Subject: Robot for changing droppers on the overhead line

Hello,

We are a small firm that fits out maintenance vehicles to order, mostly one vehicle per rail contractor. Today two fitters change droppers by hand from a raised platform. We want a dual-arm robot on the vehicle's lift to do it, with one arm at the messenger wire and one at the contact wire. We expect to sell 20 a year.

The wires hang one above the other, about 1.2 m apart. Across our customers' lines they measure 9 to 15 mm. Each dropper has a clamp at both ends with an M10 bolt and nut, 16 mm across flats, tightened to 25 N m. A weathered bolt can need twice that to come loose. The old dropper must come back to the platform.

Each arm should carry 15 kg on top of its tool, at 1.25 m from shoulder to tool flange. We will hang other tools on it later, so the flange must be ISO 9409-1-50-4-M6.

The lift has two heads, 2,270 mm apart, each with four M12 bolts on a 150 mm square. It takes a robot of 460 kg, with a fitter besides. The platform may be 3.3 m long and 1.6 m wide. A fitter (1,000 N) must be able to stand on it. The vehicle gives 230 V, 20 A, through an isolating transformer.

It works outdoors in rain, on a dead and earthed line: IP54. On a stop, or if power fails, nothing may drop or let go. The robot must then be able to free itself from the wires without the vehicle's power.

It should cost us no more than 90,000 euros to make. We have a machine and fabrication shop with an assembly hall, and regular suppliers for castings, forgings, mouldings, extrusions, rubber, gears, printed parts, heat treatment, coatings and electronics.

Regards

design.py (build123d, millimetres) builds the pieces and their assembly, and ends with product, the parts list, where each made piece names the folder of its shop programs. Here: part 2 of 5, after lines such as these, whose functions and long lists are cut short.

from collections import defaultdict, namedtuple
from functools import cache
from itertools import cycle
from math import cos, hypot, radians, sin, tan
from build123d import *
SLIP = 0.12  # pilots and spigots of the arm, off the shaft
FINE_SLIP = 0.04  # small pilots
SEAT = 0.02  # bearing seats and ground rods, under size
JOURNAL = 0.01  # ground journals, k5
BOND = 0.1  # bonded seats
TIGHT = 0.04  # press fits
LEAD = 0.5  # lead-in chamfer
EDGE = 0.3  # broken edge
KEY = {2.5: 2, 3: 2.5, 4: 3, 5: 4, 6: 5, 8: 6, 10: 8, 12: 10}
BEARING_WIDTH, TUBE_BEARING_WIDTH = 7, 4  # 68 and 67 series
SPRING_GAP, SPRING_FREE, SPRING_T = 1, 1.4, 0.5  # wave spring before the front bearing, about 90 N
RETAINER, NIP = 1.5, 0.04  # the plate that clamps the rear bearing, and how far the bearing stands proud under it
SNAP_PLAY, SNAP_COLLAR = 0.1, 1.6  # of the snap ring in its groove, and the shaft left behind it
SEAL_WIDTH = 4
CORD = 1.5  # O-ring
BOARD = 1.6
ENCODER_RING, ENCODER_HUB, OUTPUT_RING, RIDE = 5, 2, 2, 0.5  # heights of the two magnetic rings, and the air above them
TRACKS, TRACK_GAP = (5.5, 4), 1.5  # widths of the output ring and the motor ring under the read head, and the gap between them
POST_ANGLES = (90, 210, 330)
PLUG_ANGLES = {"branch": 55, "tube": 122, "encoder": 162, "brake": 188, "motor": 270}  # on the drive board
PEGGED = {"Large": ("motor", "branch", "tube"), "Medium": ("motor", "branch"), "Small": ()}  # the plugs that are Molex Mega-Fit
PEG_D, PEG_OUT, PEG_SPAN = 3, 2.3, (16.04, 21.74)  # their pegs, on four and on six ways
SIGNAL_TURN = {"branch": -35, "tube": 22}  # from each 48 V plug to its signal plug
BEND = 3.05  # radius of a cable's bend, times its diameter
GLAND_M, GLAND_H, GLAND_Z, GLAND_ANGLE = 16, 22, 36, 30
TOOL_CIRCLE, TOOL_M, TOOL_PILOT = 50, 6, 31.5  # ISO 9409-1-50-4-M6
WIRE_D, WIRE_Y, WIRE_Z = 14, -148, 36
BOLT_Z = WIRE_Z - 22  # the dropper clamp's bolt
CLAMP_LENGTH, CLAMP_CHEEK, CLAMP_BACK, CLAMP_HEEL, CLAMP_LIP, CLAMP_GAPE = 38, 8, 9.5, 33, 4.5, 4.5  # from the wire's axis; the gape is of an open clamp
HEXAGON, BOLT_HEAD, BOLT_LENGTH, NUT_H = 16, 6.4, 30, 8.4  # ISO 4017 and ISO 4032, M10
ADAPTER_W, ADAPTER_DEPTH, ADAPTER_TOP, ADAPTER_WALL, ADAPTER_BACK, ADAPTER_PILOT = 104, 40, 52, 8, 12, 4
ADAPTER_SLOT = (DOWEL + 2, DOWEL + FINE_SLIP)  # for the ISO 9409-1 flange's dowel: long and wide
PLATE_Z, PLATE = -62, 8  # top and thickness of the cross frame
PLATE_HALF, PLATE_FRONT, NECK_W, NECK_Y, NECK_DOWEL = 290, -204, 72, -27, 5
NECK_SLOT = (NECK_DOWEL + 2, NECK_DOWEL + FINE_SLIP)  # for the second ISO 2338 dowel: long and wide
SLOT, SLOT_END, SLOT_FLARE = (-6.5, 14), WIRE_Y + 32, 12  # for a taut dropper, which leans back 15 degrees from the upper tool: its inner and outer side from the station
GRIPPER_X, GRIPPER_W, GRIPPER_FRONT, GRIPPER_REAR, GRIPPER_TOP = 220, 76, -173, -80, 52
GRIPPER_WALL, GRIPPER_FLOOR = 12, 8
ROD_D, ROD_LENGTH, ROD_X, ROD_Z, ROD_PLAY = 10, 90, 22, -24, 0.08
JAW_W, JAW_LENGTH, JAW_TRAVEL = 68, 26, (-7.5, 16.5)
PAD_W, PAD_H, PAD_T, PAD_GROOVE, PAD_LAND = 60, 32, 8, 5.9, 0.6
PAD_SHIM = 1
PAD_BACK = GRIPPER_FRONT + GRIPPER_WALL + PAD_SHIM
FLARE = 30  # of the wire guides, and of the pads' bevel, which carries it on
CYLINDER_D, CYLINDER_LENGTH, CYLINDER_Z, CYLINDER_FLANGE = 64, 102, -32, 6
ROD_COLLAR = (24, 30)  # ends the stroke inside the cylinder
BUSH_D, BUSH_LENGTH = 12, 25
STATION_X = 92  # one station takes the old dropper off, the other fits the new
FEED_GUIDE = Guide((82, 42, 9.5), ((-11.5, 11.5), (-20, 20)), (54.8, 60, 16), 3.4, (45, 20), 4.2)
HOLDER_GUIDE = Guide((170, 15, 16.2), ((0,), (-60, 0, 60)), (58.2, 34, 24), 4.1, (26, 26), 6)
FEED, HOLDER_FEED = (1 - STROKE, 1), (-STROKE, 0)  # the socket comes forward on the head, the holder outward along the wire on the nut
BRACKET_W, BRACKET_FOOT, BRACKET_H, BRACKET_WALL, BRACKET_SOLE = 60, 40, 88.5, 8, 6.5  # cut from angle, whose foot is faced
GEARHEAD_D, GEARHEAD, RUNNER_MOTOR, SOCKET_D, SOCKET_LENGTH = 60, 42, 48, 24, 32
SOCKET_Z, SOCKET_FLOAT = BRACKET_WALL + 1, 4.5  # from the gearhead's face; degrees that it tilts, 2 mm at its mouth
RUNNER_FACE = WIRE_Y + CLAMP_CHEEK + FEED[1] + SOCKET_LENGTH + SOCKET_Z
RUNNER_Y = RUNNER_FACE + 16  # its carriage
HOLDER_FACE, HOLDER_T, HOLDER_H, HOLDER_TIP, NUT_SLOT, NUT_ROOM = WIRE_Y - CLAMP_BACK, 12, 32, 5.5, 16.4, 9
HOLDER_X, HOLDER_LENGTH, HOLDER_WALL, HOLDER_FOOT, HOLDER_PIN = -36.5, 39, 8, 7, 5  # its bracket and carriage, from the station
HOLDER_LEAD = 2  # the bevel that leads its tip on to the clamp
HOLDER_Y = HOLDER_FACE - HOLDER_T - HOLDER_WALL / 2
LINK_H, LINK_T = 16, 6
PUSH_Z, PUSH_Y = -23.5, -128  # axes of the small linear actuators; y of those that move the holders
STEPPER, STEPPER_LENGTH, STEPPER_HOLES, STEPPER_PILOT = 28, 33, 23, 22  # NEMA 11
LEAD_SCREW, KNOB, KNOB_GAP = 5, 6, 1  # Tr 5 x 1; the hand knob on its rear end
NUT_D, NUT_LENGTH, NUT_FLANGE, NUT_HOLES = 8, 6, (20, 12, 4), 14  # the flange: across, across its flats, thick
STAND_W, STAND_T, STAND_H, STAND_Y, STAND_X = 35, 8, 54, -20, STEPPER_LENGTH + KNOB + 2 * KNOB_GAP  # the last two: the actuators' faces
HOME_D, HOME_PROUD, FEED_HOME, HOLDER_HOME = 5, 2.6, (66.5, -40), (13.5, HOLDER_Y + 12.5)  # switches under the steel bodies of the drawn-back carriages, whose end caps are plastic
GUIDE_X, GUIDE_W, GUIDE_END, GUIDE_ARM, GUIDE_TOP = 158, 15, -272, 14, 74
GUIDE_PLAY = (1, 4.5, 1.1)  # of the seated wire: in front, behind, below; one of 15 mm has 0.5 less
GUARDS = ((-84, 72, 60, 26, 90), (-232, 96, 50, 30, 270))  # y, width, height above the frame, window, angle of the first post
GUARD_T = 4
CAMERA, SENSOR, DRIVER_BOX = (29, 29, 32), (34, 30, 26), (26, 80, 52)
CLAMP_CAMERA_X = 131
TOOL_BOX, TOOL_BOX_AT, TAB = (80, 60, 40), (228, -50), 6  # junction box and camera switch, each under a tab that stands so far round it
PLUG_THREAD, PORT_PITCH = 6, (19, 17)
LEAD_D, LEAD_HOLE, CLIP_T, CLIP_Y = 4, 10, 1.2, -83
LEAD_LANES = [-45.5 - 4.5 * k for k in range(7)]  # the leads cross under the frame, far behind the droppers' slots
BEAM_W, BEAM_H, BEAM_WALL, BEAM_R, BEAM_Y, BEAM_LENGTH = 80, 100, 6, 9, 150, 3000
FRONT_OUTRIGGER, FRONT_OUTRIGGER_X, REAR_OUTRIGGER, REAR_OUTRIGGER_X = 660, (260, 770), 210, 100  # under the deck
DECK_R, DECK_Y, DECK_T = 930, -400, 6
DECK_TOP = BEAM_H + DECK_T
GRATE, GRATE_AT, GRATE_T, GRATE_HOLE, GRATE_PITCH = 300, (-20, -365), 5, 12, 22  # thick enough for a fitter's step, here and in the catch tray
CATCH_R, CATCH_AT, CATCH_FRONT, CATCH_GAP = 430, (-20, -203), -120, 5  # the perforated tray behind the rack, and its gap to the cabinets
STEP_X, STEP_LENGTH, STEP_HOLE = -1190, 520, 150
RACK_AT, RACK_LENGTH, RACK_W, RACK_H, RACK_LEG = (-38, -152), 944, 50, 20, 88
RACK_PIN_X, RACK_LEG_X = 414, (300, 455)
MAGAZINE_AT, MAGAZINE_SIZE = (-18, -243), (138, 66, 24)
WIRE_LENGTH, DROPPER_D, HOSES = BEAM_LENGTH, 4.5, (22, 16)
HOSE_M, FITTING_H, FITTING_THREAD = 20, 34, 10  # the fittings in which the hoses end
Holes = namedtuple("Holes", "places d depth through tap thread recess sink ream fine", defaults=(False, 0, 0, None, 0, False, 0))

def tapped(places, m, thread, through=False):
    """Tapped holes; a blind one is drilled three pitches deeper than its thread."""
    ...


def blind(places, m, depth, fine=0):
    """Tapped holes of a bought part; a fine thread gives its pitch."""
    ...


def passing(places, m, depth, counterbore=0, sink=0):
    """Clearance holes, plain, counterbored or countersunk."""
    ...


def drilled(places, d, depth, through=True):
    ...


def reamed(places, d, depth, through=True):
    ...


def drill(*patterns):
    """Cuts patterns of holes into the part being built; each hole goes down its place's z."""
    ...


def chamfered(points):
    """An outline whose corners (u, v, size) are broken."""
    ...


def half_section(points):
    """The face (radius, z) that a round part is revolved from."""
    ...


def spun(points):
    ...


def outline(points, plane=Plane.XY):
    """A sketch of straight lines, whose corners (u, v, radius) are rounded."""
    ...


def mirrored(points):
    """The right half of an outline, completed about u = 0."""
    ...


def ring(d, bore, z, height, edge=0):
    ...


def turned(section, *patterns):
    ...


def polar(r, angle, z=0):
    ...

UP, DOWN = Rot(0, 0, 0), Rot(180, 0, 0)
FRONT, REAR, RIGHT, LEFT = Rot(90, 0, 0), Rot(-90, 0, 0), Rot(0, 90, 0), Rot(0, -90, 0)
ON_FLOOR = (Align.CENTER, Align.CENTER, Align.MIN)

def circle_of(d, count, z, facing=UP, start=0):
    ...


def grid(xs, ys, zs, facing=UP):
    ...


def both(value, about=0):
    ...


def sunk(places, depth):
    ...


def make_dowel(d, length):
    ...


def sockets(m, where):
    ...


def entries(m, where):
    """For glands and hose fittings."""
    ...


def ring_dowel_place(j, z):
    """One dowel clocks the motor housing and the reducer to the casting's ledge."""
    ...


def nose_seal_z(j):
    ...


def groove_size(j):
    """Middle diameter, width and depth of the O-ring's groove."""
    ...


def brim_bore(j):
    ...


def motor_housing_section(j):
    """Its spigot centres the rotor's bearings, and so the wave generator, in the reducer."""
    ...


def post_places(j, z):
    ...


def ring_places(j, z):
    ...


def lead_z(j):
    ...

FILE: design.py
def motor_housing_holes(j):
    lead = Rot(0, 0, PLUG_ANGLES["motor"]) * Pos(j.motor_d / 2, 0, lead_z(j)) * RIGHT
    return [passing(ring_places(j, j.motor_z), j.ring_m, j.flange), drilled(ring_dowel_place(j, j.motor_z), j.ring_dowel + 0.3, j.flange),
            tapped(post_places(j, j.back_z), j.post_m, 2 * j.post_m + 1.5), drilled([lead], 3 * j.lead + 0.5, 2 * j.post_m + 1)]


def make_motor_housing(j):
    middle, width, depth = groove_size(j)
    with BuildPart() as part:
        revolve(half_section(motor_housing_section(j)), Axis.Z)
        revolve(half_section(ring(middle + width, middle - width, j.motor_z, depth)), Axis.Z, mode=Mode.SUBTRACT)
        drill(*motor_housing_holes(j))
    return part.part


def end_shield_section(j):
    """The rear bearing locates the rotor: its outer ring is clamped between this lip and the retainer, which is let in under the brake."""
    r, pilot, seat, lip = j.motor_d / 2, (j.stator_d + BOND - SLIP) / 2, (j.bearing_d + SEAT) / 2, j.bearing_d / 2 - 3
    recess, floor = j.brake_d / 2 + 0.3, j.snap_z - NIP
    return [(lip, j.back_z - 2, EDGE), (pilot, j.back_z - 2, LEAD), (pilot, j.back_z), (r, j.back_z, LEAD), (r, j.brake_z, LEAD), (recess, j.brake_z, EDGE), (recess, floor),
            (seat, floor, LEAD), (seat, j.rear_bearing_z), (lip, j.rear_bearing_z)]


def make_wave_spring(j):
    """Its waves are higher than their gap, so it presses on the front bearing's outer ring, which floats, and takes the play out of both bearings."""
    out, rise, step = j.bearing_d / 2 - 0.4, (SPRING_FREE - SPRING_T) / 2, 360 / j.waves / 8
    with BuildPart() as spring:
        for wave in range(j.waves):
            heights = [(step * (8 * wave + k), (SPRING_GAP - SPRING_T) / 2 + rise * cos(radians(45 * k))) for k in range(9)]
            add(Solid.make_loft([half_section(ring(2 * out, 2 * out - 5, z, SPRING_T)).outer_wire().rotate(Axis.Z, angle) for angle, z in heights]))
    return spring.part


def brake_places(j, z):
    return circle_of(j.brake_circle, 3, z, start=30)


def end_shield_holes(j):
    return [passing(post_places(j, j.brake_z), j.post_m, j.shield + 2), tapped(brake_places(j, j.snap_z - NIP), j.post_m, j.shield + 2 - RETAINER, True)]


def make_end_shield(j):
    return turned(end_shield_section(j), *end_shield_holes(j))


def retainer_plate(j):
    """The brake's screws draw it down on the rear bearing's outer ring."""
    return j.brake_d, RETAINER, [((0, 0), j.bearing_d - 5)], [passing(brake_places(j, RETAINER), j.post_m, RETAINER)]


def make_bearing_retainer(j):
    return flat_plate(*retainer_plate(j))


def snap_groove(j):
    """Diameter, start and end."""
    d, thickness, _ = j.snap_ring
    return d, j.snap_z, j.snap_z + thickness + SNAP_PLAY


def make_snap_ring(j):
    """Type SW; it holds the rear bearing's inner ring against the shaft's shoulder."""
    d, thickness, width = j.snap_ring
    with BuildPart() as snap:
        revolve(half_section(ring(d + 2 * width, d, j.snap_z, thickness)), Axis.Z, 345)
    return snap.part


def ground_seats(j):
    """Diameter, start and end of the nose seal's track, the wave generator's seat, the motor seal's track and the two journals. Each is larger than the one before, but the journals are alike."""
    journal, cam_z, front = j.journal + JOURNAL, j.spline_z + 1, j.front_bearing_z - 0.5
    return ((j.nose, nose_seal_z(j) + 0.5, cam_z), (j.nose + 0.5, cam_z, j.ring_z), (j.track, j.ring_z, front),
            (journal, front, j.front_bearing_z + BEARING_WIDTH), (journal, j.rear_bearing_z, j.flats_z))


def rotor_shaft_section(j, stock=0):
    """Seats from the front: the ground ones, rotor, rear bearing, brake disc, encoder ring. The stock is for grinding."""
    r, bore, collar, seat, last = j.journal / 2, j.shaft_bore / 2, j.rotor_bore / 2 + 1.5, (j.rotor_bore - BOND) / 2, (j.journal - 4 - FINE_SLIP) / 2
    *front, (journal, _, _) = [(d / 2 + stock, start, end) for d, start, end in ground_seats(j)]
    steps = [(*front[0][:2], LEAD + stock), (front[0][0], front[0][2])]
    for (before, _, _), (step, start, end) in zip(front, front[1:]):
        steps += [(step, start + step - before) if step - before < 1 else (step, start, EDGE), (step, end)]  # a low step is all lead-in
    return [(bore, front[0][1]), *steps, (r + 1, front[-1][2]), (r + 1, j.rotor_z - 3),
            (collar, j.rotor_z - 3), (collar, j.rotor_z), (seat, j.rotor_z), (seat, j.rotor_z + j.stack + 1, EDGE), (r + 1, j.rotor_z + j.stack + 1),
            (r + 1, j.rear_bearing_z), (journal, j.rear_bearing_z), (journal, j.flats_z, EDGE + stock), (r - 1, j.flats_z), (r - 1, j.encoder_z - ENCODER_HUB, EDGE),
            (last, j.encoder_z - ENCODER_HUB), (last, j.shaft_end, EDGE), (bore, j.shaft_end)]


def disc_flats(j):
    """Across the two flats on which the brake disc slides."""
    return j.journal - 3.6


def make_rotor_shaft(j):
    root, start, end = snap_groove(j)
    with BuildPart() as shaft:
        revolve(half_section(rotor_shaft_section(j)), Axis.Z)
        revolve(half_section(ring(j.journal + 1, root, start, end - start)), Axis.Z, mode=Mode.SUBTRACT)
        with Locations(*grid([0], both(disc_flats(j) / 2 + 2), [j.flats_z])):
            Box(j.journal, 4, j.encoder_z - j.flats_z, align=ON_FLOOR, mode=Mode.SUBTRACT)
    return shaft.part


def make_stator(j):
    """Laminated core with twelve potted coils."""
    with BuildPart() as stator:
        revolve(half_section(ring(j.stator_d - 6, j.rotor_d + 4, j.stator_z, j.stator_h)), Axis.Z)
        with Locations((0, 0, j.stator_z)), PolarLocations(0, 6, 10, 180):
            Box(j.stator_d, 1.5, j.stator_h, align=ON_FLOOR, mode=Mode.SUBTRACT)
        revolve(half_section(ring(j.stator_d, j.rotor_d + 1, j.rotor_z, j.stack, EDGE)), Axis.Z)
    return stator.part


def make_rotor(j):
    return turned(ring(j.rotor_d, j.rotor_bore, j.rotor_z, j.stack, EDGE))


def bearing_rings(bore, d, width):
    """Sections of the inner and the outer ring."""
    race, ball = bore / 2 + 0.16 * (d - bore), 0.12 * (d - bore)
    inner, outer = ([(r, width / 2 - ball), (r + ball, width / 2), (r, width / 2 + ball)] for r in (race, race + 0.1))
    low, high = ring(2 * race, bore, 0, width, EDGE), ring(d, 2 * race + 0.2, 0, width, EDGE)
    return [*low[:2], *inner, *low[2:]], [*high, *outer[::-1]]


def make_bearing_inner_ring(j):
    return turned(bearing_rings(j.journal, j.bearing_d, BEARING_WIDTH)[0])


def make_bearing_outer_ring(j):
    return turned(bearing_rings(j.journal, j.bearing_d, BEARING_WIDTH)[1])


def make_tube_bearing_inner_ring(j):
    return turned(bearing_rings(j.tube_seat, j.tube_bearing_d, TUBE_BEARING_WIDTH)[0])


def make_tube_bearing_outer_ring(j):
    return turned(bearing_rings(j.tube_seat, j.tube_bearing_d, TUBE_BEARING_WIDTH)[1])


def lip_seal(shaft, d, lip):
    r = shaft / 2
    return turned([(r + 0.8, 0), (d / 2, 0), (d / 2, SEAL_WIDTH), (r + 0.8, SEAL_WIDTH), (r, lip + 0.25), (r, lip - 0.25)])


def make_shaft_seal(j):
    return lip_seal(j.track, j.seal_d, 1.25)


def make_nose_seal(j):
    return lip_seal(j.nose, j.nose_seal_d, SEAL_WIDTH - 1.25)


def make_o_ring(j):
    with BuildPart() as o_ring:
        Torus(groove_size(j)[0] / 2, CORD / 2)
    return o_ring.part


def make_flexspline(j):
    """Hat type: a thin cup, a diaphragm and a brim."""
    r, race, skin = j.flex_d / 2, brim_bore(j) / 2, 0.8
    return turned([(r - skin, j.spline_z + 1), (r, j.spline_z + 1), (r, j.brim_z), (j.ring_d / 2 - 0.1, j.brim_z), (j.ring_d / 2 - 0.1, j.motor_z), (race, j.motor_z),
                   (race, j.brim_z + skin), (r - skin, j.brim_z + skin)],
                  passing(ring_places(j, j.brim_z), j.ring_m, j.brim), drilled(ring_dowel_place(j, j.brim_z), j.ring_dowel + 0.3, j.brim))


def out_places(j, z):
    return circle_of(j.out_circle, j.out_screws, z, DOWN)


def make_circular_spline(j):
    return turned(ring(j.spline_d, j.flex_d + 0.4, j.spline_z, j.spline_h, LEAD), passing(out_places(j, j.spline_z), j.out_m, j.spline_h))


def make_wave_generator(j):
    """Cam and flexible bearing."""
    bore, r, low = (ground_seats(j)[1][0] - TIGHT) / 2, j.flex_d / 2 - 1, j.spline_z + 2
    race = 0.84 * r
    return turned([(bore, low), (race - 1, low), (race - 1, low + 2), (race + 1, low + 2), (race + 1, low), (r, low), (r, j.ring_z),
                   (race + 1, j.ring_z), (race + 1, j.ring_z - 2), (race - 1, j.ring_z - 2), (race - 1, j.ring_z), (bore, j.ring_z, EDGE)])


def race_line(j, gap):
    """The vee of a crossed roller race."""
    r, z = j.race_d / 2 + gap, j.ring_z + j.ring_h / 2
    return [(r, z - 2), (r + 2, z), (r, z + 2)]


def output_ring_threads(j):
    return Holes(out_places(j, j.ring_z), j.out_m, 12, True, j.out_m, 12)


def make_output_bearing_inner_ring(j):
    r, bore = j.race_d / 2 - 0.25, j.flex_d / 2 + 1.5
    return turned([(bore, j.ring_z), (r, j.ring_z), *race_line(j, -0.25), (r, j.brim_z - 1), (bore, j.brim_z - 1)], output_ring_threads(j))


def make_output_bearing_outer_ring(j):
    r, bore = (j.ring_d - SLIP) / 2, j.race_d / 2
    return turned([(bore, j.ring_z), *race_line(j, 0), (bore, j.brim_z), (r, j.brim_z), (r, j.ring_z)], passing(ring_places(j, j.ring_z), j.ring_m, j.ring_h))


def make_brake(j):
    """Spring-applied: coil body, armature and back plate round the disc."""
    r, bore, disc, top = j.brake_d / 2, j.journal / 2 + 3, j.brake_circle / 2 - j.post_m, j.brake_z + j.brake_h
    return turned([(bore, j.brake_z), (r, j.brake_z), (r, top, LEAD), (bore, top), (bore, j.brake_z + 5.2), (disc + 0.5, j.brake_z + 5.2), (disc + 0.5, j.brake_z + 1.8), (bore, j.brake_z + 1.8)],
                  passing(brake_places(j, top), j.post_m, j.brake_h))


def make_brake_disc(j):
    """It floats on the shaft's flats, so the springs clamp both its faces."""
    bore, hub, rim, z = j.journal - 2 + BOND, j.journal / 2 + 2.5, j.brake_circle / 2 - j.post_m, j.brake_z
    with BuildPart() as disc:
        revolve(half_section([(0, z + 2), (rim, z + 2), (rim, z + 5), (hub, z + 5), (hub, z + 12), (0, z + 12)]), Axis.Z)
        with BuildSketch(Plane.XY.offset(z)):
            Circle(bore / 2)
            Rectangle(bore, disc_flats(j) + BOND, mode=Mode.INTERSECT)
        extrude(amount=j.brake_h, mode=Mode.SUBTRACT)
    return disc.part


def make_motor_encoder_ring(j):
    """Its track runs round the output ring, level with it."""
    bore, hub, r, top = j.journal / 2 - 2, j.journal / 2 + 2, j.motor_ring_d / 2, j.encoder_z + ENCODER_RING
    return turned([(bore, j.encoder_z - ENCODER_HUB, EDGE), (hub, j.encoder_z - ENCODER_HUB), (hub, j.encoder_z), (r, j.encoder_z), (r, top), (r - TRACKS[1], top),
                   (r - TRACKS[1], j.shaft_end), (bore, j.shaft_end)])


def make_output_encoder_ring(j):
    """It reaches out under the read head, and so goes on its tube from the cap's end, after the hub."""
    return turned(ring(j.output_ring_d, j.tube_seat + FINE_SLIP, j.shaft_end + RIDE, OUTPUT_RING))


def make_read_head(j):
    """Reads both rings, and holds the cable tube's bearing; its three bushes carry the drive board."""
    r, seat, top = j.post_circle / 2 + 1.25 * j.post_m, (j.tube_bearing_d - SEAT) / 2, j.tube_bearing_z + TUBE_BEARING_WIDTH
    with BuildPart() as head:
        revolve(half_section([(j.head_bore / 2, j.head_z), (r, j.head_z), (r, j.head_z + BOARD), (seat + 1.5, j.head_z + BOARD), (seat + 1.5, top), (seat, top, EDGE),
                              (seat, j.tube_bearing_z), (j.head_bore / 2, j.tube_bearing_z)]), Axis.Z)
        with Locations(*post_places(j, j.head_z)):
            Cylinder(j.post_m, j.board_z - j.head_z, align=ON_FLOOR)
        drill(passing(post_places(j, j.board_z), j.post_m, j.board_z - j.head_z))
    return head.part


def board_holes(j):
    """Middle and diameter of the cable hole and the screw holes."""
    return [((0, 0), j.tube_seat + 1), *[(polar(j.post_circle / 2, angle)[:2], j.post_m + 0.3) for angle in POST_ANGLES]]


def plug_spot(j, plug, signal=False):
    return polar(j.plug_r, PLUG_ANGLES[plug] + (SIGNAL_TURN[plug] if signal else 0))[:2]


def make_drive_board(j):
    with BuildPart() as board:
        with BuildSketch():
            Circle(j.board_d / 2)
            for middle, d in board_holes(j):
                with Locations(middle):
                    Circle(d / 2, mode=Mode.SUBTRACT)
            for plug in PEGGED[j.name]:
                with PolarLocations(j.plug_r + PEG_OUT, 1, PLUG_ANGLES[plug]), GridLocations(0, PEG_SPAN[plug == "motor"], 1, 2):
                    Circle(PEG_D / 2, mode=Mode.SUBTRACT)
        extrude(amount=BOARD)
    return board.part


# ================================================================ tool
def adapter_bolts(y):
    return [FRONT * place for place in circle_of(TOOL_CIRCLE, 4, -y, start=45)]


def neck_places(z, facing):
    return grid(both(24), both(6, NECK_Y), [z], facing)


def neck_dowels(z):
    return grid(both(12), [NECK_Y], [z], DOWN)


def adapter_gland():
    return Pos(0, -ADAPTER_BACK, 0) * FRONT


def adapter_holes():
    floor, through = PLATE_Z - PLATE - ADAPTER_WALL, ADAPTER_BACK + ADAPTER_PILOT
    return [passing(adapter_bolts(-ADAPTER_BACK), TOOL_M, ADAPTER_BACK), Holes([adapter_gland()], GLAND_M - 1.5, through, True, GLAND_M, through),
            passing(neck_places(floor, DOWN), 5, ADAPTER_WALL), reamed(neck_dowels(floor), NECK_DOWEL, ADAPTER_WALL)]


def adapter_profile(inset=0):
    half, corner = ADAPTER_W / 2 - inset, 7 if inset else 5
    return outline(mirrored([(half, PLATE_Z - PLATE - ADAPTER_WALL + inset, corner), (half, ADAPTER_TOP - inset, corner)]), Plane.XZ.offset(ADAPTER_BACK * bool(inset)))


def adapter_slot():
    """The pilot centres the adapter. The flange's dowel only clocks it, between the flanks of a slot that points at the pilot."""
    with BuildSketch(Plane.XZ) as slot:
        with Locations((0, TOOL_CIRCLE / 2)):
            SlotOverall(*ADAPTER_SLOT, rotation=90)
    return slot.sketch


def make_wrist_adapter():
    with BuildPart() as adapter:
        extrude(adapter_profile(), ADAPTER_DEPTH, dir=(0, -1, 0))
        extrude(adapter_profile(ADAPTER_WALL), ADAPTER_DEPTH, dir=(0, -1, 0), mode=Mode.SUBTRACT)
        with BuildSketch(Plane.XZ):
            Circle((TOOL_PILOT - FINE_SLIP) / 2)  # ISO 9409-1-50-4-M6
        extrude(amount=-ADAPTER_PILOT)
        extrude(adapter_slot(), ADAPTER_BACK, dir=(0, -1, 0), mode=Mode.SUBTRACT)
        drill(*adapter_holes())
    return adapter.part


def gripper_feet(z, facing=DOWN):
    return grid(both(20), (GRIPPER_FRONT + GRIPPER_WALL / 2, GRIPPER_REAR - GRIPPER_WALL / 2), [z], facing)


def guide_feet(z):
    return grid([0], (-108, -190), [z], DOWN)


def stand_feet(z):
    return grid(both(10), [0], [z], DOWN)


def rail_places(guide, z):
    return grid(*guide.screws, [z], DOWN)


def guard_posts(guard, z):
    return [Pos(0, guard[0], 0) * place for place in circle_of(guard[1] - 16, 3, z, start=guard[4])]


def camera_feet(z):
    return grid(both(10), [0], [z], DOWN)


def box_feet(z):
    return grid([0], both(28), [z], DOWN)


def tool_box_screws(z):
    return grid(both(TOOL_BOX[0] / 2 - 11), [0], [z])


# Where the units stand on the cross frame.
GRIPPERS = [Pos(x, 0, 0) for x in both(GRIPPER_X)]
GUIDES = [Pos(x, 0, 0) for x in both(GUIDE_X)]
STATIONS = [Pos(x, 0, 0) for x in both(STATION_X)]
FEED_RAILS = [Pos(x, RUNNER_Y - sum(FEED) / 2, PLATE_Z) for x in both(STATION_X)]
HOLDER_RAIL = Pos(0, HOLDER_Y, PLATE_Z) * Rot(0, 0, 90)
FEED_STANDS = [Pos(x, STAND_Y - STAND_T / 2, PLATE_Z) for x in both(STATION_X)]
HOLDER_STANDS = [Pos(way * (STAND_X + STAND_T / 2), PUSH_Y, PLATE_Z) * Rot(0, 0, 90 * way) for way in (-1, 1)]
CLAMP_CAMERAS = [Pos(x, WIRE_Y, PLATE_Z) for x in both(CLAMP_CAMERA_X)]
CLIPS = [Pos(x, CLIP_Y, PLATE_Z - PLATE) * Rot(0, 180, 0) for x in both(STATION_X)]
FEED_HOMES, HOLDER_HOMES = (grid(both(x), [y], [PLATE_Z - PLATE], DOWN) for x, y in (FEED_HOME, HOLDER_HOME))
TOOL_BOXES = grid(both(TOOL_BOX_AT[0]), [TOOL_BOX_AT[1]], [PLATE_Z - PLATE])  # junction box, camera switch
CAMERAS = [Pos(0, guard[0], PLATE_Z) for guard in GUARDS]
DRIVER_BOXES = [Pos(x, (GRIPPER_FRONT + GRIPPER_REAR) / 2, PLATE_Z) for x in both(PLATE_HALF - DRIVER_BOX[0] / 2 - 2)]
TOOL_EARTH = DRIVER_BOXES[0] * Pos(0, 0, -PLATE) * DOWN * Rot(0, 0, -150)


def each(frames, places):
    return [frame * place for frame in frames for place in places]


def cross_frame_outline():
    """Under each station a straight slot with a flared mouth lets the dropper in and out at the front."""
    y, half, rear = GUARDS[1][0], GUARDS[1][1] / 2, STAND_Y + 6
    (inner, outer), throat = (STATION_X + side for side in SLOT), HOLDER_Y - 12
    (near, far), tab = both(TOOL_BOX[0] / 2 + TAB, TOOL_BOX_AT[0]), TOOL_BOX_AT[1] + TOOL_BOX[1] / 2 + TAB
    return mirrored([(NECK_W / 2, -ADAPTER_BACK - 2, 3), (NECK_W / 2, -44, 3), (58, -44, 3), (58, rear, 3), (114, rear, 6), (136, GRIPPER_REAR + 4, 8),
                     (near, GRIPPER_REAR + 4, 6), (near, tab, 6), (far, tab, 6), (far, GRIPPER_REAR + 4, 6), (PLATE_HALF, GRIPPER_REAR + 4, 6), (PLATE_HALF, GRIPPER_FRONT, 6), (180, GRIPPER_FRONT, 6), (172, PLATE_FRONT, 6),
                     (outer + SLOT_FLARE, PLATE_FRONT, 6), (outer, throat, 6), (outer, SLOT_END, 6), (inner, SLOT_END, 6), (inner, throat, 6), (inner - SLOT_FLARE, PLATE_FRONT, 6),
                     (half + 8, PLATE_FRONT, 6), (half, PLATE_FRONT - 8, 6), (half, y - 20, 6), (20, y - half, 6)])


def cross_frame_windows():
    return [[(x + u, v, 6) for u, v in mirrored([(half, rear), (half, front)])]
            for middle, half, rear, front in ((GRIPPER_X, 26, -100, -152), (46, 13, -62, -100), (TOOL_BOX_AT[0], 21, -28, -72)) for x in both(middle)]


def lead_hole(camera):
    """Where a camera's lead goes down through the frame."""
    return camera * Pos(0, CAMERA[1] / 2 + BEND * LEAD_D, 0)


def cross_frame_holes():
    under = PLATE_Z - PLATE
    return [tapped([*neck_places(under, DOWN), TOOL_EARTH], 5, PLATE, True), reamed(neck_dowels(under)[:1], NECK_DOWEL, PLATE),
            passing(each(GRIPPERS, gripper_feet(under)) + each(GUIDES, guide_feet(under)), 5, PLATE),
            passing(each(FEED_STANDS + HOLDER_STANDS, stand_feet(-PLATE)) + each(DRIVER_BOXES, box_feet(-PLATE)) + each(TOOL_BOXES, tool_box_screws(PLATE)), 4, PLATE),
            passing(each(CAMERAS + CLAMP_CAMERAS, camera_feet(-PLATE)), 3, PLATE), drilled(map(lead_hole, [CAMERAS[1], *CLAMP_CAMERAS]), LEAD_HOLE, PLATE),
            passing(each(FEED_RAILS, rail_places(FEED_GUIDE, -PLATE)) + each([HOLDER_RAIL], rail_places(HOLDER_GUIDE, -PLATE)), 5, PLATE),
            tapped([p for guard in GUARDS for p in guard_posts(guard, PLATE_Z)] + CLIPS, 4, PLATE, True),
            Holes(FEED_HOMES + HOLDER_HOMES, HOME_D - 0.5, PLATE, True, HOME_D, PLATE, fine=0.5)]


def neck_slot():
    """The first dowel places the frame. The second only clocks it, between the flanks of a slot that points at the first."""
    with BuildSketch(Plane(neck_dowels(PLATE_Z)[1].position)) as slot:
        SlotOverall(*NECK_SLOT)
    return slot.sketch


def make_cross_frame():
    top = Plane.XY.offset(PLATE_Z)
    with BuildPart() as frame:
        extrude(outline(cross_frame_outline(), top), PLATE, dir=(0, 0, -1))
        for window in cross_frame_windows():
            extrude(outline(window, top), PLATE, dir=(0, 0, -1), mode=Mode.SUBTRACT)
        extrude(neck_slot(), PLATE, dir=(0, 0, -1), mode=Mode.SUBTRACT)
        drill(*cross_frame_holes())
    return frame.part


JAW_FACE = 2 * WIRE_Y - PAD_BACK  # the moving jaw, which its cylinder presses on the wire
PAD_SCREW_Z = WIRE_Z - 11


def rod_places(y, facing=FRONT):
    return grid(both(ROD_X), [y], [ROD_Z], facing)


def pad_places(y, facing):
    return grid(both(20), [y], [PAD_SCREW_Z], facing)


def cylinder_places(y):
    return grid(both(32), [y], both(20, CYLINDER_Z), FRONT)


REAR_WALL_TOP = ROD_Z + 14


def rod_locks(z):
    return grid(both(ROD_X), [GRIPPER_REAR - GRIPPER_WALL / 2], [z])

def gripper_body_holes():
    middle = [Pos(0, GRIPPER_FRONT, CYLINDER_Z) * FRONT]
    return [reamed(rod_places(GRIPPER_FRONT), ROD_D, GRIPPER_REAR - GRIPPER_FRONT), drilled(middle, 14, GRIPPER_REAR - GRIPPER_FRONT), tapped(cylinder_places(GRIPPER_FRONT), 4, 7.5),
            passing(pad_places(GRIPPER_FRONT, FRONT), 4, GRIPPER_WALL), tapped(gripper_feet(PLATE_Z), 5, 10), tapped(rod_locks(REAR_WALL_TOP), 4, REAR_WALL_TOP - ROD_Z - ROD_D / 2 + 1, True)]


def gripper_profile():
    """A U whose tall front wall is the fixed jaw."""
    floor, front, rear = PLATE_Z + GRIPPER_FLOOR, GRIPPER_FRONT + GRIPPER_WALL, GRIPPER_REAR - GRIPPER_WALL
    return outline([(GRIPPER_FRONT, PLATE_Z), (GRIPPER_REAR, PLATE_Z), (GRIPPER_REAR, REAR_WALL_TOP, 3), (rear, REAR_WALL_TOP, 3), (rear, floor, 10.5), (front, floor, 10.5),
                    (front, GRIPPER_TOP), (GRIPPER_FRONT, GRIPPER_TOP, 4)], Plane.YZ)


def make_gripper_body():
    with BuildPart() as body:
        extrude(gripper_profile(), GRIPPER_W / 2, both=True)
        drill(*gripper_body_holes())
    return body.part


def jaw_holes():
    back = JAW_FACE + JAW_LENGTH
    return [reamed(rod_places(back, REAR), BUSH_D, JAW_LENGTH), passing([Pos(0, back, CYLINDER_Z) * REAR], 5, JAW_LENGTH, 6), passing(pad_places(JAW_FACE + GRIPPER_WALL, REAR), 4, GRIPPER_WALL)]


def jaw_profile():
    back, thin, low = JAW_FACE + JAW_LENGTH, JAW_FACE + GRIPPER_WALL, CYLINDER_Z - 9
    return outline([(JAW_FACE, low, 2), (back, low, 2), (back, ROD_Z + 12, 3), (thin, ROD_Z + 26, 20), (thin, GRIPPER_TOP, 4), (JAW_FACE, GRIPPER_TOP)], Plane.YZ)


def make_jaw():
    with BuildPart() as jaw:
        extrude(jaw_profile(), JAW_W / 2, both=True)
        drill(*jaw_holes())
    return jaw.part


def pad_holes():
    return [tapped(grid(both(20), [PAD_SCREW_Z - WIRE_Z], [PAD_T]), 4, PAD_T, True)]


def pad_bevel():
    """Its width and its depth."""
    width = PAD_H / 2 - PAD_GROOVE - PAD_LAND
    return width, width * tan(radians(FLARE))


def make_jaw_pad():
    """Lies on its back. A 90 degree groove takes wires of 9 to 15 mm, and is wide enough to bear on the head of a grooved one; a bevel leads them in."""
    width, depth = pad_bevel()
    with BuildPart() as pad:
        Box(PAD_W, PAD_H, PAD_T, align=ON_FLOOR)
        for cut in ([(-PAD_GROOVE, PAD_T), (0, PAD_T - PAD_GROOVE), (PAD_GROOVE, PAD_T)], [(PAD_H / 2 - width, PAD_T), (PAD_H / 2, PAD_T - depth), (PAD_H / 2, PAD_T)]):
            extrude(outline(cut, Plane.YZ), PAD_W / 2, both=True, mode=Mode.SUBTRACT)
        drill(*pad_holes())
    return pad.part


def shim_plate():
    return rectangle(PAD_W, PAD_H, 1), PAD_SHIM, [], [passing(sunk(pad_holes()[0].places, PAD_T - PAD_SHIM), 4, PAD_SHIM)]


def make_pad_shim():
    return flat_plate(*shim_plate())


def make_jaw_bush():
    return turned(ring(BUSH_D + TIGHT, ROD_D + ROD_PLAY, 0, BUSH_LENGTH, 0.2))


def make_guide_rod():
    return make_dowel(ROD_D - SEAT, ROD_LENGTH)


def make_jaw_cylinder():
    """Electric cylinder; z runs from its mounting face to its cable end, where a hexagon key winds it open without power."""
    r, end, front, back = CYLINDER_D / 2, CYLINDER_LENGTH, ROD_COLLAR[0] - JAW_TRAVEL[1], ROD_COLLAR[1] - JAW_TRAVEL[0]
    with BuildPart() as case:
        revolve(half_section([(6.05, 0), (r - 4, 0), (r - 4, CYLINDER_FLANGE), (r, CYLINDER_FLANGE), (r, end - 17), (r - 1, end - 17), (r - 1, end - 15), (r, end - 15), (r, end, 3),
                              (9, end), (9, end + 5), (7, end + 5), (7, end + 14, 1), (0, end + 14), (0, back), (10.1, back), (10.1, front), (6.05, front)]), Axis.Z)
        with BuildSketch():
            RectangleRounded(GRIPPER_W, 52, 5)
            Circle(8, mode=Mode.SUBTRACT)
        extrude(amount=CYLINDER_FLANGE)
        drill(passing(grid(both(32), both(20), [CYLINDER_FLANGE]), 4, CYLINDER_FLANGE))
        with BuildSketch(Plane.XY.offset(end)), Locations((0, -19)):
            RegularPolygon(KEY[6] / 2, 6, major_radius=False)
        extrude(amount=-6, mode=Mode.SUBTRACT)
    return case.part


def cylinder_rod_thread():
    return blind([Pos(0, 0, GRIPPER_FRONT - JAW_FACE) * DOWN], 5, 14)


def make_jaw_cylinder_rod():
    tip = GRIPPER_FRONT - JAW_FACE
    return turned([(0, tip), (6, tip, LEAD), (6, ROD_COLLAR[0]), (10, ROD_COLLAR[0]), (10, ROD_COLLAR[1]), (0, ROD_COLLAR[1])], cylinder_rod_thread())


def rail_threads(guide):
    return blind(rail_places(guide, 0), 5, 9.5)


def rail_side(guide, play):
    half, top = guide.rail[1] / 2 + play, guide.rail[2]
    return [(half, top - 3.5), (half - 1, top - 2.5), (half, top - 1.5), (half, top + play)]


def make_rail(guide):
    """Along y."""
    length, width, _ = guide.rail
    with BuildPart() as rail:
        extrude(outline(mirrored([(width / 2, 0), *rail_side(guide, 0)]), Plane.XZ), length / 2, both=True)
        drill(rail_threads(guide))
    return rail.part


def carriage_places(guide, over=0):
    return grid(both(guide.holes[0] / 2), both(guide.holes[1] / 2), [guide.carriage[2] + over])


def carriage_threads(guide):
    return blind(carriage_places(guide), 4, guide.thread)


def make_carriage(guide):
    length, width, top = guide.carriage
    with BuildPart() as carriage:
        extrude(outline(mirrored([(width / 2, top), (width / 2, guide.skirt), (guide.rail[1] / 2 + 0.05, guide.skirt), *rail_side(guide, 0.05)]), Plane.XZ), length / 2, both=True)
        drill(carriage_threads(guide))
    return carriage.part


HOME_TAIL = 14


def make_home_switch():
    """A threaded barrel with its lock nut; its face points down."""
    with BuildPart() as switch:
        revolve(half_section([(0, -PLATE - HOME_PROUD), (HOME_D / 2, -PLATE - HOME_PROUD, EDGE), (HOME_D / 2, HOME_TAIL), (0, HOME_TAIL)]), Axis.Z)
        with BuildSketch():
            RegularPolygon(3.5, 6, major_radius=False)
        extrude(amount=2.5)
    return switch.part


SLIDE_Z, HOLDER_SLIDE_Z = (PLATE_Z + guide.carriage[2] for guide in (FEED_GUIDE, HOLDER_GUIDE))
RUNNER_PILOT, RUNNER_CIRCLE, RUNNER_M = 25, 48, 5


def runner_places(y):
    return [Pos(0, y, BOLT_Z) * FRONT * place for place in circle_of(RUNNER_CIRCLE, 4, 0, start=45)]


def nut_holes(face, thickness):
    """For a lead nut, from the side that its flange doesn't lie on: the screws, and the body."""
    return [passing(each([face], grid(both(NUT_HOLES / 2), [0], [0])), 3, thickness), drilled([face], NUT_D, thickness)]


def runner_bracket_holes():
    front = RUNNER_FACE - BRACKET_WALL
    return [passing(each([Pos(0, RUNNER_Y, PLATE_Z)], carriage_places(FEED_GUIDE, BRACKET_SOLE)), 4, BRACKET_SOLE), passing(runner_places(front), RUNNER_M, BRACKET_WALL),
            *nut_holes(Pos(0, front, PUSH_Z) * FRONT, BRACKET_WALL), reamed([Pos(0, front, BOLT_Z) * FRONT], RUNNER_PILOT, BRACKET_WALL)]


def make_runner_bracket():
    front = RUNNER_FACE - BRACKET_WALL
    foot, top, heel = SLIDE_Z + BRACKET_SOLE, SLIDE_Z + BRACKET_H, front + BRACKET_FOOT
    with BuildPart() as bracket:
        extrude(outline([(front, SLIDE_Z), (heel, SLIDE_Z), (heel, foot), (RUNNER_FACE, foot), (RUNNER_FACE, top), (front, top)], Plane.YZ), BRACKET_W / 2, both=True)
        drill(*runner_bracket_holes())
    return bracket.part


def runner_threads():
    return blind(circle_of(RUNNER_CIRCLE, 4, 0, start=45), RUNNER_M, 10)


def make_runner_gearhead():
    """Strain wave gearhead, size 17; its shaft points along z from the mounting face."""
    pilot, r = (RUNNER_PILOT - FINE_SLIP) / 2, GEARHEAD_D / 2
    return turned([(0, -GEARHEAD), (r, -GEARHEAD, 2), (r, 0, 1), (pilot, 0), (pilot, 3), (7.55, 3), (7.55, -10), (10.05, -10), (10.05, -16.1), (0, -16.1)], runner_threads())


def make_runner_motor():
    """NEMA 17, with its end bells standing a little proud of the stack."""
    with BuildPart() as motor:
        for z, height, corner in ((-RUNNER_MOTOR, 11, 3), (11 - RUNNER_MOTOR, RUNNER_MOTOR - 21, 6), (-10, 10, 3)):
            extrude(outline(chamfered([(x, y, corner) for x, y in mirrored([(21, -21), (21, 21)])]), Plane.XY.offset(z - GEARHEAD)), height, dir=(0, 0, 1))
    return motor.part


SQUARE, SQUARE_LENGTH, SOCKET_PIN = 9.5, 10, 3  # 3/8 inch drive
SOCKET_PIN_Z = SOCKET_Z + SQUARE_LENGTH / 2
CUSHION_BORE, CUSHION, CUSHION_GAP = 12, 3, 2.4  # the O-ring that centres the socket, and its room


def make_runner_shaft():
    """Its square is barrelled and its cross hole waisted, as on a wobble extension."""
    collar, ease = SOCKET_Z - CUSHION_GAP, tan(radians(SOCKET_FLOAT + 1))
    waist, mouth, ends = SOCKET_PIN / 2 + 0.05, SOCKET_PIN / 2 + 0.05 + SQUARE * ease, SQUARE - SQUARE_LENGTH * ease
    with BuildPart() as shaft:
        revolve(half_section([(0, -16.05), (10, -16.05), (10, -10.05), (7.5, -10.05), (7.5, 3.5), (11, 3.5), (11, collar), (CUSHION_BORE / 2, collar),
                              (CUSHION_BORE / 2, SOCKET_Z - 0.8), (ends / 2, SOCKET_Z - 0.8), (ends / 2, SOCKET_Z), (0, SOCKET_Z)]), Axis.Z)
        for z, side in ((SOCKET_Z, ends), (SOCKET_PIN_Z, SQUARE), (SOCKET_Z + SQUARE_LENGTH, ends)):
            with BuildSketch(Plane.XY.offset(z)):
                RectangleRounded(side, side, 0.5)
        loft(ruled=True)
        with Locations(Pos(0, 0, SOCKET_PIN_Z) * RIGHT):
            add(spun([(0, -SQUARE), (mouth, -SQUARE), (waist, 0), (mouth, SQUARE), (0, SQUARE)]), mode=Mode.SUBTRACT)
    return shaft.part


def make_socket_ring():
    with BuildPart() as o_ring:
        Torus((CUSHION_BORE + CUSHION) / 2, CUSHION / 2)
    return o_ring.part


def make_socket():
    """16 mm hexagon, for the clamp's M10 bolt; a cone leads the head in."""
    r, mouth, cone = SOCKET_D / 2, SOCKET_Z + SOCKET_LENGTH, 2.5
    with BuildPart() as socket:
        revolve(half_section([(0, SOCKET_Z), (r, SOCKET_Z, 1), (r, mouth, LEAD), (HEXAGON / 2 + cone, mouth), (HEXAGON / 2, mouth - cone), (0, mouth - cone)]), Axis.Z)
        with Locations((0, 0, SOCKET_Z)):
            Box(SQUARE + 0.1, SQUARE + 0.1, SQUARE_LENGTH + 1, align=ON_FLOOR, mode=Mode.SUBTRACT)
        with BuildSketch(Plane.XY.offset(mouth)):
            RegularPolygon(HEXAGON / 2 + 0.15, 6, major_radius=False)
        extrude(amount=-9, mode=Mode.SUBTRACT)
        drill(reamed([Pos(r, 0, SOCKET_PIN_Z) * RIGHT], SOCKET_PIN, SOCKET_D))
    return socket.part


def make_spring_pin():
    """ISO 8752; it is 3.4 across before it is driven in."""
    with BuildPart() as pin:
        revolve(half_section(ring(SOCKET_PIN + TIGHT, 1.8, 0, 20, 0.2)), Axis.Z, 350)
    return pin.part


# Holder, bracket and link are drawn about the right-hand station; the left-hand ones are the same pieces, turned over.
HOLDER_BACK, HOLDER_FRONT = HOLDER_FACE - HOLDER_T, HOLDER_Y - HOLDER_WALL / 2
HOLDER_ENDS = both(HOLDER_LENGTH / 2, HOLDER_X)


def holder_screws(y):
    return grid(both(7, HOLDER_X - 5), [y], [BOLT_Z], FRONT)


def holder_pins(y):
    """They key the holder to its bracket, and stand out against the clamp's end, so that it can't swing on its bolt."""
    return grid([-(CLAMP_LENGTH + HOLDER_PIN) / 2 - 0.2], [y], both(8, BOLT_Z), FRONT)


def holder_holes():
    return [tapped(holder_screws(HOLDER_BACK), 5, HOLDER_T, True), reamed(holder_pins(HOLDER_BACK), HOLDER_PIN, HOLDER_T)]


def holder_slot(width, root, flare):
    """Open toward the tip, and drawn on past it."""
    side = [(root, width / 2, 3.2), (HOLDER_TIP - 2, width / 2), (HOLDER_TIP + 1, width / 2 + 3 * flare), (HOLDER_TIP + 8, width / 2 + 3 * flare, 3.2)]
    side = side if flare else [side[0], side[-1]]
    return outline([(x, BOLT_Z + way * z, *corner) for way in (1, -1) for x, z, *corner in side[::way]], Plane.XZ.offset(-HOLDER_FACE))


def holder_slots():
    """For the nut and for the bolt's tip, each with its depth."""
    return (holder_slot(NUT_SLOT, -10.5, 0.5), NUT_ROOM), (holder_slot(12, -7, 0), HOLDER_T)


def make_clamp_holder():
    """A fork that is pressed on the nut from the side until the flats turn into it. Its back wall and the socket shut the clamp in, and so carry it."""
    with BuildPart() as holder:
        with Locations((HOLDER_ENDS[0], HOLDER_BACK, BOLT_Z)):
            Box(HOLDER_TIP - HOLDER_ENDS[0], HOLDER_T, HOLDER_H, align=(Align.MIN, Align.MIN, Align.CENTER))
        for slot, depth in holder_slots():
            extrude(slot, depth, dir=(0, -1, 0), mode=Mode.SUBTRACT)
        chamfer(holder.edges().filter_by(Axis.Z).group_by(Axis.X)[-1].group_by(Axis.Y)[-1], HOLDER_LEAD)
        drill(*holder_holes())
    return holder.part


def link_screws(x):
    return grid([x], [HOLDER_Y], both(4, PUSH_Z), RIGHT)


HOLDER_CARRIAGE = Pos(HOLDER_X, HOLDER_Y, PLATE_Z) * Rot(0, 0, 90)


def holder_bracket_holes():
    return [passing(each([HOLDER_CARRIAGE], carriage_places(HOLDER_GUIDE, HOLDER_FOOT)), 4, HOLDER_FOOT), passing(holder_screws(HOLDER_FRONT), 5, HOLDER_WALL),
            reamed(holder_pins(HOLDER_FRONT), HOLDER_PIN, HOLDER_WALL), tapped(link_screws(HOLDER_ENDS[1]), 4, 11)]


def holder_bracket_profile():
    foot, top, side = HOLDER_SLIDE_Z + HOLDER_FOOT, BOLT_Z + HOLDER_H / 2, HOLDER_GUIDE.carriage[1] / 2
    half = [(side, HOLDER_SLIDE_Z), (side, foot), (HOLDER_WALL / 2, foot, 5.2), (HOLDER_WALL / 2, top)]
    return outline([(HOLDER_Y + y, *rest) for y, *rest in mirrored(half)], Plane.YZ.offset(HOLDER_X))


def make_holder_bracket():
    with BuildPart() as bracket:
        extrude(holder_bracket_profile(), HOLDER_LENGTH / 2, both=True)
        drill(*holder_bracket_holes())
    return bracket.part


LINK_ENDS = (HOLDER_Y - 7, PUSH_Y + 12)


def link_holes():
    outer = HOLDER_ENDS[1] + LINK_T
    return [passing(link_screws(outer), 4, LINK_T), *nut_holes(Pos(outer, PUSH_Y, PUSH_Z) * RIGHT * Rot(0, 0, 90), LINK_T)]


def make_holder_link():
    """Ties a holder's bracket to the nut of its own actuator."""
    with BuildPart() as link:
        with Locations((HOLDER_ENDS[1], LINK_ENDS[0], PUSH_Z)):
            Box(LINK_T, LINK_ENDS[1] - LINK_ENDS[0], LINK_H, align=(Align.MIN, Align.MIN, Align.CENTER))
        drill(*link_holes())
    return link.part


STAND_AXIS = PUSH_Z - PLATE_Z


def stepper_places(y):
    return grid(both(STEPPER_HOLES / 2), [y], both(STEPPER_HOLES / 2, STAND_AXIS), FRONT)


def stand_holes():
    return [reamed([Pos(0, -STAND_T / 2, STAND_AXIS) * FRONT], STEPPER_PILOT, STAND_T), passing(stepper_places(-STAND_T / 2), 2.5, STAND_T), tapped(stand_feet(0), 4, 9)]


def make_actuator_stand():
    with BuildPart() as stand:
        Box(STAND_W, STAND_T, STAND_H, align=ON_FLOOR)
        drill(*stand_holes())
    return stand.part


def stepper_threads():
    return blind(grid(both(STEPPER_HOLES / 2), both(STEPPER_HOLES / 2), [0]), 2.5, 4.5)


# Each actuator: its name, where its nut's flange bears as drawn, from the motor's face, and its travel.
Actuator = namedtuple("Actuator", "name seat travel")
FEED_ACTUATOR, HOLDER_ACTUATOR = Actuator("Feed", STAND_Y - RUNNER_FACE, FEED), Actuator("Holder", STATION_X + HOLDER_ENDS[1] - STAND_X, HOLDER_FEED)


def screw_ends(actuator):
    """The shoulder and the collar between which the nut runs."""
    return actuator.seat - NUT_FLANGE[2] + actuator.travel[0], actuator.seat + NUT_LENGTH + actuator.travel[1]


def make_actuator(actuator):
    """NEMA 11 whose shaft is the lead screw, along z. The fluted knob on its rear end winds the slide back without power."""
    (shoulder, collar), r, rear = screw_ends(actuator), LEAD_SCREW / 2, -STEPPER_LENGTH - KNOB_GAP
    with BuildPart() as motor:
        extrude(outline(chamfered([(x, y, 1) for x, y in mirrored([(STEPPER / 2, -STEPPER / 2), (STEPPER / 2, STEPPER / 2)])])), STEPPER_LENGTH, dir=(0, 0, -1))
        Cylinder((STEPPER_PILOT - FINE_SLIP) / 2, 2, align=ON_FLOOR)
        revolve(half_section([(0, rear - KNOB), (STEPPER / 2, rear - KNOB), (STEPPER / 2, rear), (r, rear), (r, 1), (r + 0.5, 1), (r + 0.5, shoulder), (r, shoulder),
                              (r, collar), (r + 1, collar), (r + 1, collar + 2, LEAD), (0, collar + 2)]), Axis.Z)
        with Locations((0, 0, rear - KNOB)), PolarLocations(STEPPER / 2 + 1, 10):
            Cylinder(2.5, KNOB, align=ON_FLOOR, mode=Mode.SUBTRACT)
        drill(stepper_threads())
    return motor.part


def nut_threads():
    return blind(grid(both(NUT_HOLES / 2), [0], [0]), 3, NUT_FLANGE[2])


def make_lead_nut():
    """Bronze; its flange lies under z = 0."""
    across, flats, thick = NUT_FLANGE
    with BuildPart() as nut:
        with BuildSketch():
            Circle(across / 2)
            Rectangle(across, flats, mode=Mode.INTERSECT)
        extrude(amount=-thick)
        Cylinder((NUT_D - SLIP) / 2, NUT_LENGTH, align=ON_FLOOR)
        Hole((LEAD_SCREW + ROD_PLAY) / 2)
        drill(nut_threads())
    return nut.part


def wire_guide_outline():
    """(y, z): a flared slot leads the wire over the jaws' tops and down to their grooves, and an arm carries the sensor that finds it."""
    front, rear, floor = WIRE_Y - WIRE_D / 2 - GUIDE_PLAY[0], WIRE_Y + WIRE_D / 2 + GUIDE_PLAY[1], WIRE_Z - WIRE_D / 2 - GUIDE_PLAY[2]
    slope, lip, arm = tan(radians(FLARE)), PAD_BACK + PAD_T, PLATE_Z + GUIDE_ARM
    throat = WIRE_Z + PAD_GROOVE + PAD_LAND + (lip - front) / slope
    spread = (GUIDE_TOP - throat) * slope
    return [(GUIDE_END, PLATE_Z, 3), (-96, PLATE_Z, 3), (-96, PLATE_Z + 24, 6), (WIRE_Y + 34, 0, 20), (WIRE_Y + 34, GUIDE_TOP, 3), (rear + spread, GUIDE_TOP, 3), (rear, throat, 6),
            (rear, floor, 6), (front, floor, 6), (front, throat, 6), (front - spread, GUIDE_TOP, 3), (WIRE_Y - 32, GUIDE_TOP, 3), (WIRE_Y - 32, 0, 20), (-210, arm, 20), (GUIDE_END, arm, 3)]


def wire_guide_window():
    return [(WIRE_Y + u, z, 8) for u, z in mirrored([(26, PLATE_Z + 16), (16, WIRE_Z - 26)])]


SENSOR_AT = Pos(0, GUIDE_END + SENSOR[1] / 2, PLATE_Z + GUIDE_ARM)


def sensor_feet(z):
    return grid([0], both(8), [z], DOWN)


def wire_guide_holes():
    return [tapped(guide_feet(PLATE_Z), 5, 10), passing(each([SENSOR_AT], sensor_feet(-GUIDE_ARM)), 4, GUIDE_ARM)]


def make_wire_guide():
    with BuildPart() as guide:
        extrude(outline(wire_guide_outline(), Plane.YZ), GUIDE_W / 2, both=True)
        extrude(outline(wire_guide_window(), Plane.YZ), GUIDE_W / 2, both=True, mode=Mode.SUBTRACT)
        drill(*wire_guide_holes())
    return guide.part


def make_wire_sensor():
    with BuildPart() as sensor:
        Box(*SENSOR, align=ON_FLOOR)
        fillet(sensor.edges().filter_by(Axis.Z), 3)
        with Locations((0, 0, SENSOR[2])):
            Box(16, 12, 8, mode=Mode.SUBTRACT)
        drill(blind(sensor_feet(0), 4, 9))
    return sensor.part


def guard_outline(guard):
    half = guard[1] / 2
    return [(x, y, 4) for x, y in mirrored([(0.42 * half, -half), (half, -0.42 * half), (half, 0.42 * half), (0.42 * half, half)])]


def guard_holes(guard):
    return circle_of(guard[1] - 16, 3, GUARD_T, start=guard[4])


def camera_guard(guard):
    with BuildPart() as plate:
        extrude(outline(guard_outline(guard)), GUARD_T, dir=(0, 0, 1))
        Hole(guard[3] / 2)
        drill(passing(guard_holes(guard), 4, GUARD_T))
    return plate.part


def make_rear_camera_guard():
    return camera_guard(GUARDS[0])


def make_front_camera_guard():
    return camera_guard(GUARDS[1])


def make_camera():
    with BuildPart() as camera:
        Box(*CAMERA, align=ON_FLOOR)
        revolve(half_section([(0, CAMERA[2]), (12, CAMERA[2]), (12, CAMERA[2] + 7), (9, CAMERA[2] + 7), (7, CAMERA[2] + 4), (0, CAMERA[2] + 5)]), Axis.Z)
        drill(blind(camera_feet(0), 3, 7))
    return camera.part


def driver_sockets():
    """In front: jaw cylinder, wire sensor, the holder's actuator and switch. Behind: the socket's motor, and its feed's actuator and switch; under these, supply and bus."""
    x, y = both(6.5), DRIVER_BOX[1] / 2
    return [sockets(8, grid(x, [-y], (30, 14), FRONT) + grid([0], [y], [34], REAR) + grid(x, [y], [23], REAR)), sockets(12, [Pos(0, y, 9) * REAR])]


def make_driver_box():
    with BuildPart() as box:
        Box(*DRIVER_BOX, align=ON_FLOOR)
        fillet(box.edges().filter_by(Axis.X).group_by(Axis.Z)[-1], 12)
        with Locations((0, 0, DRIVER_BOX[2])), GridLocations(0, 8, 1, 6):
            Box(DRIVER_BOX[0], 3, 6, mode=Mode.SUBTRACT)
        drill(blind(box_feet(0), 4, 11), *driver_sockets())
    return box.part


def port(side, column, row):
    """On the end of a box that hangs under the frame; the first row is level with the leads."""
    return Pos(side * TOOL_BOX[0] / 2, column * PORT_PITCH[0], -BEND * LEAD_D - row * PORT_PITCH[1]) * (RIGHT if side > 0 else LEFT)


def tool_junction_holes():
    """Sockets for the far driver, the camera switch and the near driver; the earth wire's gland; the two hoses."""
    return [blind(tool_box_screws(0), 4, 9), sockets(12, [port(1, 1, 0), port(1, 0, 0), port(-1, 0.7, 0)]), entries(GLAND_M, [port(-1, -0.7, 0.5)]),
            entries(HOSE_M, grid((18, -18), [TOOL_BOX[1] / 2], [-TOOL_BOX[2] / 2], REAR))]


def camera_switch_holes():
    """Sockets for the junction box, the rear camera, the far clamp camera, the front camera and the near clamp camera."""
    return [blind(tool_box_screws(0), 4, 9), sockets(12, [port(-1, *spot) for spot in ((0, 0), (-1, 0), (1, 1), (0, 1), (-1, 1))])]


def make_tool_box(holes):
    with BuildPart() as box:
        extrude(outline(rectangle(*TOOL_BOX[:2], 3)), TOOL_BOX[2], dir=(0, 0, -1))
        chamfer(box.edges().group_by(Axis.Z)[0], 1)
        drill(*holes)
    return box.part


def make_lead_clip():
    """A P-clip about its screw, which points down; the loop lies toward y."""
    near, far, top = LEAD_LANES[-1] - CLIP_Y - 2.5, LEAD_LANES[0] - CLIP_Y + 3, BEND * LEAD_D + 3
    with BuildPart() as clip:
        extrude(outline([(-4.5, 0), (far + CLIP_T, 0, 3), (far + CLIP_T, top + CLIP_T, 4), (near - CLIP_T, top + CLIP_T, 4), (near - CLIP_T, CLIP_T), (-4.5, CLIP_T)], Plane.YZ), 5, both=True)
        extrude(outline([(near, CLIP_T), (far, CLIP_T, 1.8), (far, top, 2.8), (near, top, 2.8)], Plane.YZ), 5, both=True, mode=Mode.SUBTRACT)
        drill(passing([Pos(0, 0, CLIP_T)], 4, CLIP_T))
    return clip.part


def make_wire():
    """A length of the overhead line, along x."""
    with BuildPart() as wire:
        Cylinder(WIRE_D / 2, WIRE_LENGTH, rotation=(0, 90, 0))
    return wire.part


CLAMP_BOLT = Pos(0, CLAMP_CHEEK + 0.05, BOLT_Z - WIRE_Z) * REAR


def make_dropper_clamp(gape=0):
    """About the wire's axis, with the nut in front and below. With a gape its rear cheek stands open, and the wire passes its lips."""
    side = [(CLAMP_CHEEK, -CLAMP_HEEL, 2), (CLAMP_CHEEK, -10), (CLAMP_BACK, -5), (CLAMP_BACK, CLAMP_LIP, 1)]
    r = WIRE_D / 2 + 0.2 * bool(gape)
    with BuildPart() as clamp:
        extrude(outline([(y + gape * (y == CLAMP_BACK), *rest) for y, *rest in mirrored(side)], Plane.YZ), CLAMP_LENGTH / 2, both=True)
        with BuildSketch(Plane.XZ.offset(CLAMP_CHEEK)), Locations((0, BOLT_Z - WIRE_Z)):
            RegularPolygon(HEXAGON / 2, 6, major_radius=False)
        extrude(amount=NUT_H)
        if gape:
            extrude(outline([(-r, -r, 7), (r + gape, -r, 7), (r + gape, r), (-r, r)], Plane.YZ), CLAMP_LENGTH, both=True, mode=Mode.SUBTRACT)
        else:
            Cylinder(r, CLAMP_LENGTH, rotation=(0, 90, 0), mode=Mode.SUBTRACT)
        drill(drilled([CLAMP_BOLT], 10.1, BOLT_LENGTH))
    return clamp.part


def make_clamp_bolt():
    with BuildPart() as bolt:
        with BuildSketch():
            RegularPolygon(HEXAGON / 2, 6, major_radius=False)
        extrude(amount=BOLT_HEAD)
        revolve(half_section([(0, 0), (9.5, 0), (9.5, BOLT_HEAD, 1.5), (0, BOLT_HEAD)]), Axis.Z, mode=Mode.INTERSECT)
        revolve(half_section([(0, -BOLT_LENGTH), (5, -BOLT_LENGTH, 1), (5, 0), (0, 0)]), Axis.Z)
    return bolt.part


# ================================================================ platform
def box_beam(length, *patterns):
    """Along x, standing on z = 0."""
    with BuildPart() as beam:
        with BuildSketch(Plane.YZ), Locations((0, BEAM_H / 2)):
            RectangleRounded(BEAM_W, BEAM_H, BEAM_R)
            RectangleRounded(BEAM_W - 2 * BEAM_WALL, BEAM_H - 2 * BEAM_WALL, BEAM_R - BEAM_WALL, mode=Mode.SUBTRACT)
        extrude(amount=length / 2, both=True)
        drill(*patterns)
    return beam.part


DECK_SCREW_X, OUTRIGGER_SCREW, FRAME_EARTH = 800, 60, Pos(-840, BEAM_Y, BEAM_H)
TOOL_BONDS = [Pos(x, -BEAM_Y - 15, DECK_TOP) * Rot(0, 0, -90) for x in both(760)]  # where each tool's earth wire meets the frame
CATCH_LEGS = [Pos(CATCH_AT[0] + x, y, DECK_TOP) for xs, y in ((both(370) + both(125), -90), (both(270), 70), (both(90), 90), ([0], 200)) for x in xs]
RACK_LEGS = [Pos(RACK_AT[0] + x, RACK_AT[1], DECK_TOP) for half in RACK_LEG_X for x in both(half)]
MAGAZINE_LEGS = [Pos(MAGAZINE_AT[0] + x, MAGAZINE_AT[1], DECK_TOP + GRATE_T) for x in both(MAGAZINE_SIZE[0] / 2 - 12)]


def step_places(z):
    return grid(both(STEP_LENGTH / 2 - 30, STEP_X), both(BEAM_Y - 22), [z])


def beam_holes(front):
    """About the beam's middle: for step plate and deck, for the earth wires, and on the front beam for the rack."""
    side = -1 if front else 1
    steps = [Pos(0, -side * BEAM_Y, 0) * place for place in step_places(BEAM_H) if place.position.Y * side > 0]
    if not front:
        return [tapped(steps + grid([0, FRAME_EARTH.position.X], [0], [BEAM_H]), 5, BEAM_WALL, True)]
    under = Pos(0, BEAM_Y, -DECK_T)
    return [tapped(steps + grid(both(DECK_SCREW_X), [0], [BEAM_H]) + each([under], TOOL_BONDS), 5, BEAM_WALL, True), tapped(each([under], RACK_LEGS), 6, BEAM_WALL, True)]


def make_front_beam():
    return box_beam(BEAM_LENGTH, *beam_holes(True))


def make_rear_beam():
    return box_beam(BEAM_LENGTH, *beam_holes(False))


def make_tie_beam():
    return box_beam(2 * BEAM_Y - BEAM_W)


def outrigger_screws(length, z):
    end = length / 2 - OUTRIGGER_SCREW
    return grid((-end, 0, end) if length == FRONT_OUTRIGGER else [end], [0], [z])


def outrigger_holes(length):
    return [tapped(outrigger_screws(length, BEAM_H), 5, BEAM_WALL, True)]


def make_front_outrigger():
    return box_beam(FRONT_OUTRIGGER, *outrigger_holes(FRONT_OUTRIGGER))


def make_rear_outrigger():
    return box_beam(REAR_OUTRIGGER, *outrigger_holes(REAR_OUTRIGGER))


FRONT_OUTRIGGERS = [Pos(x, -BEAM_Y - (BEAM_W + FRONT_OUTRIGGER) / 2, 0) * Rot(0, 0, -90) for half in FRONT_OUTRIGGER_X for x in both(half)]
REAR_OUTRIGGERS = [Pos(x, BEAM_Y + (BEAM_W + REAR_OUTRIGGER) / 2, 0) * Rot(0, 0, 90) for x in both(REAR_OUTRIGGER_X)]
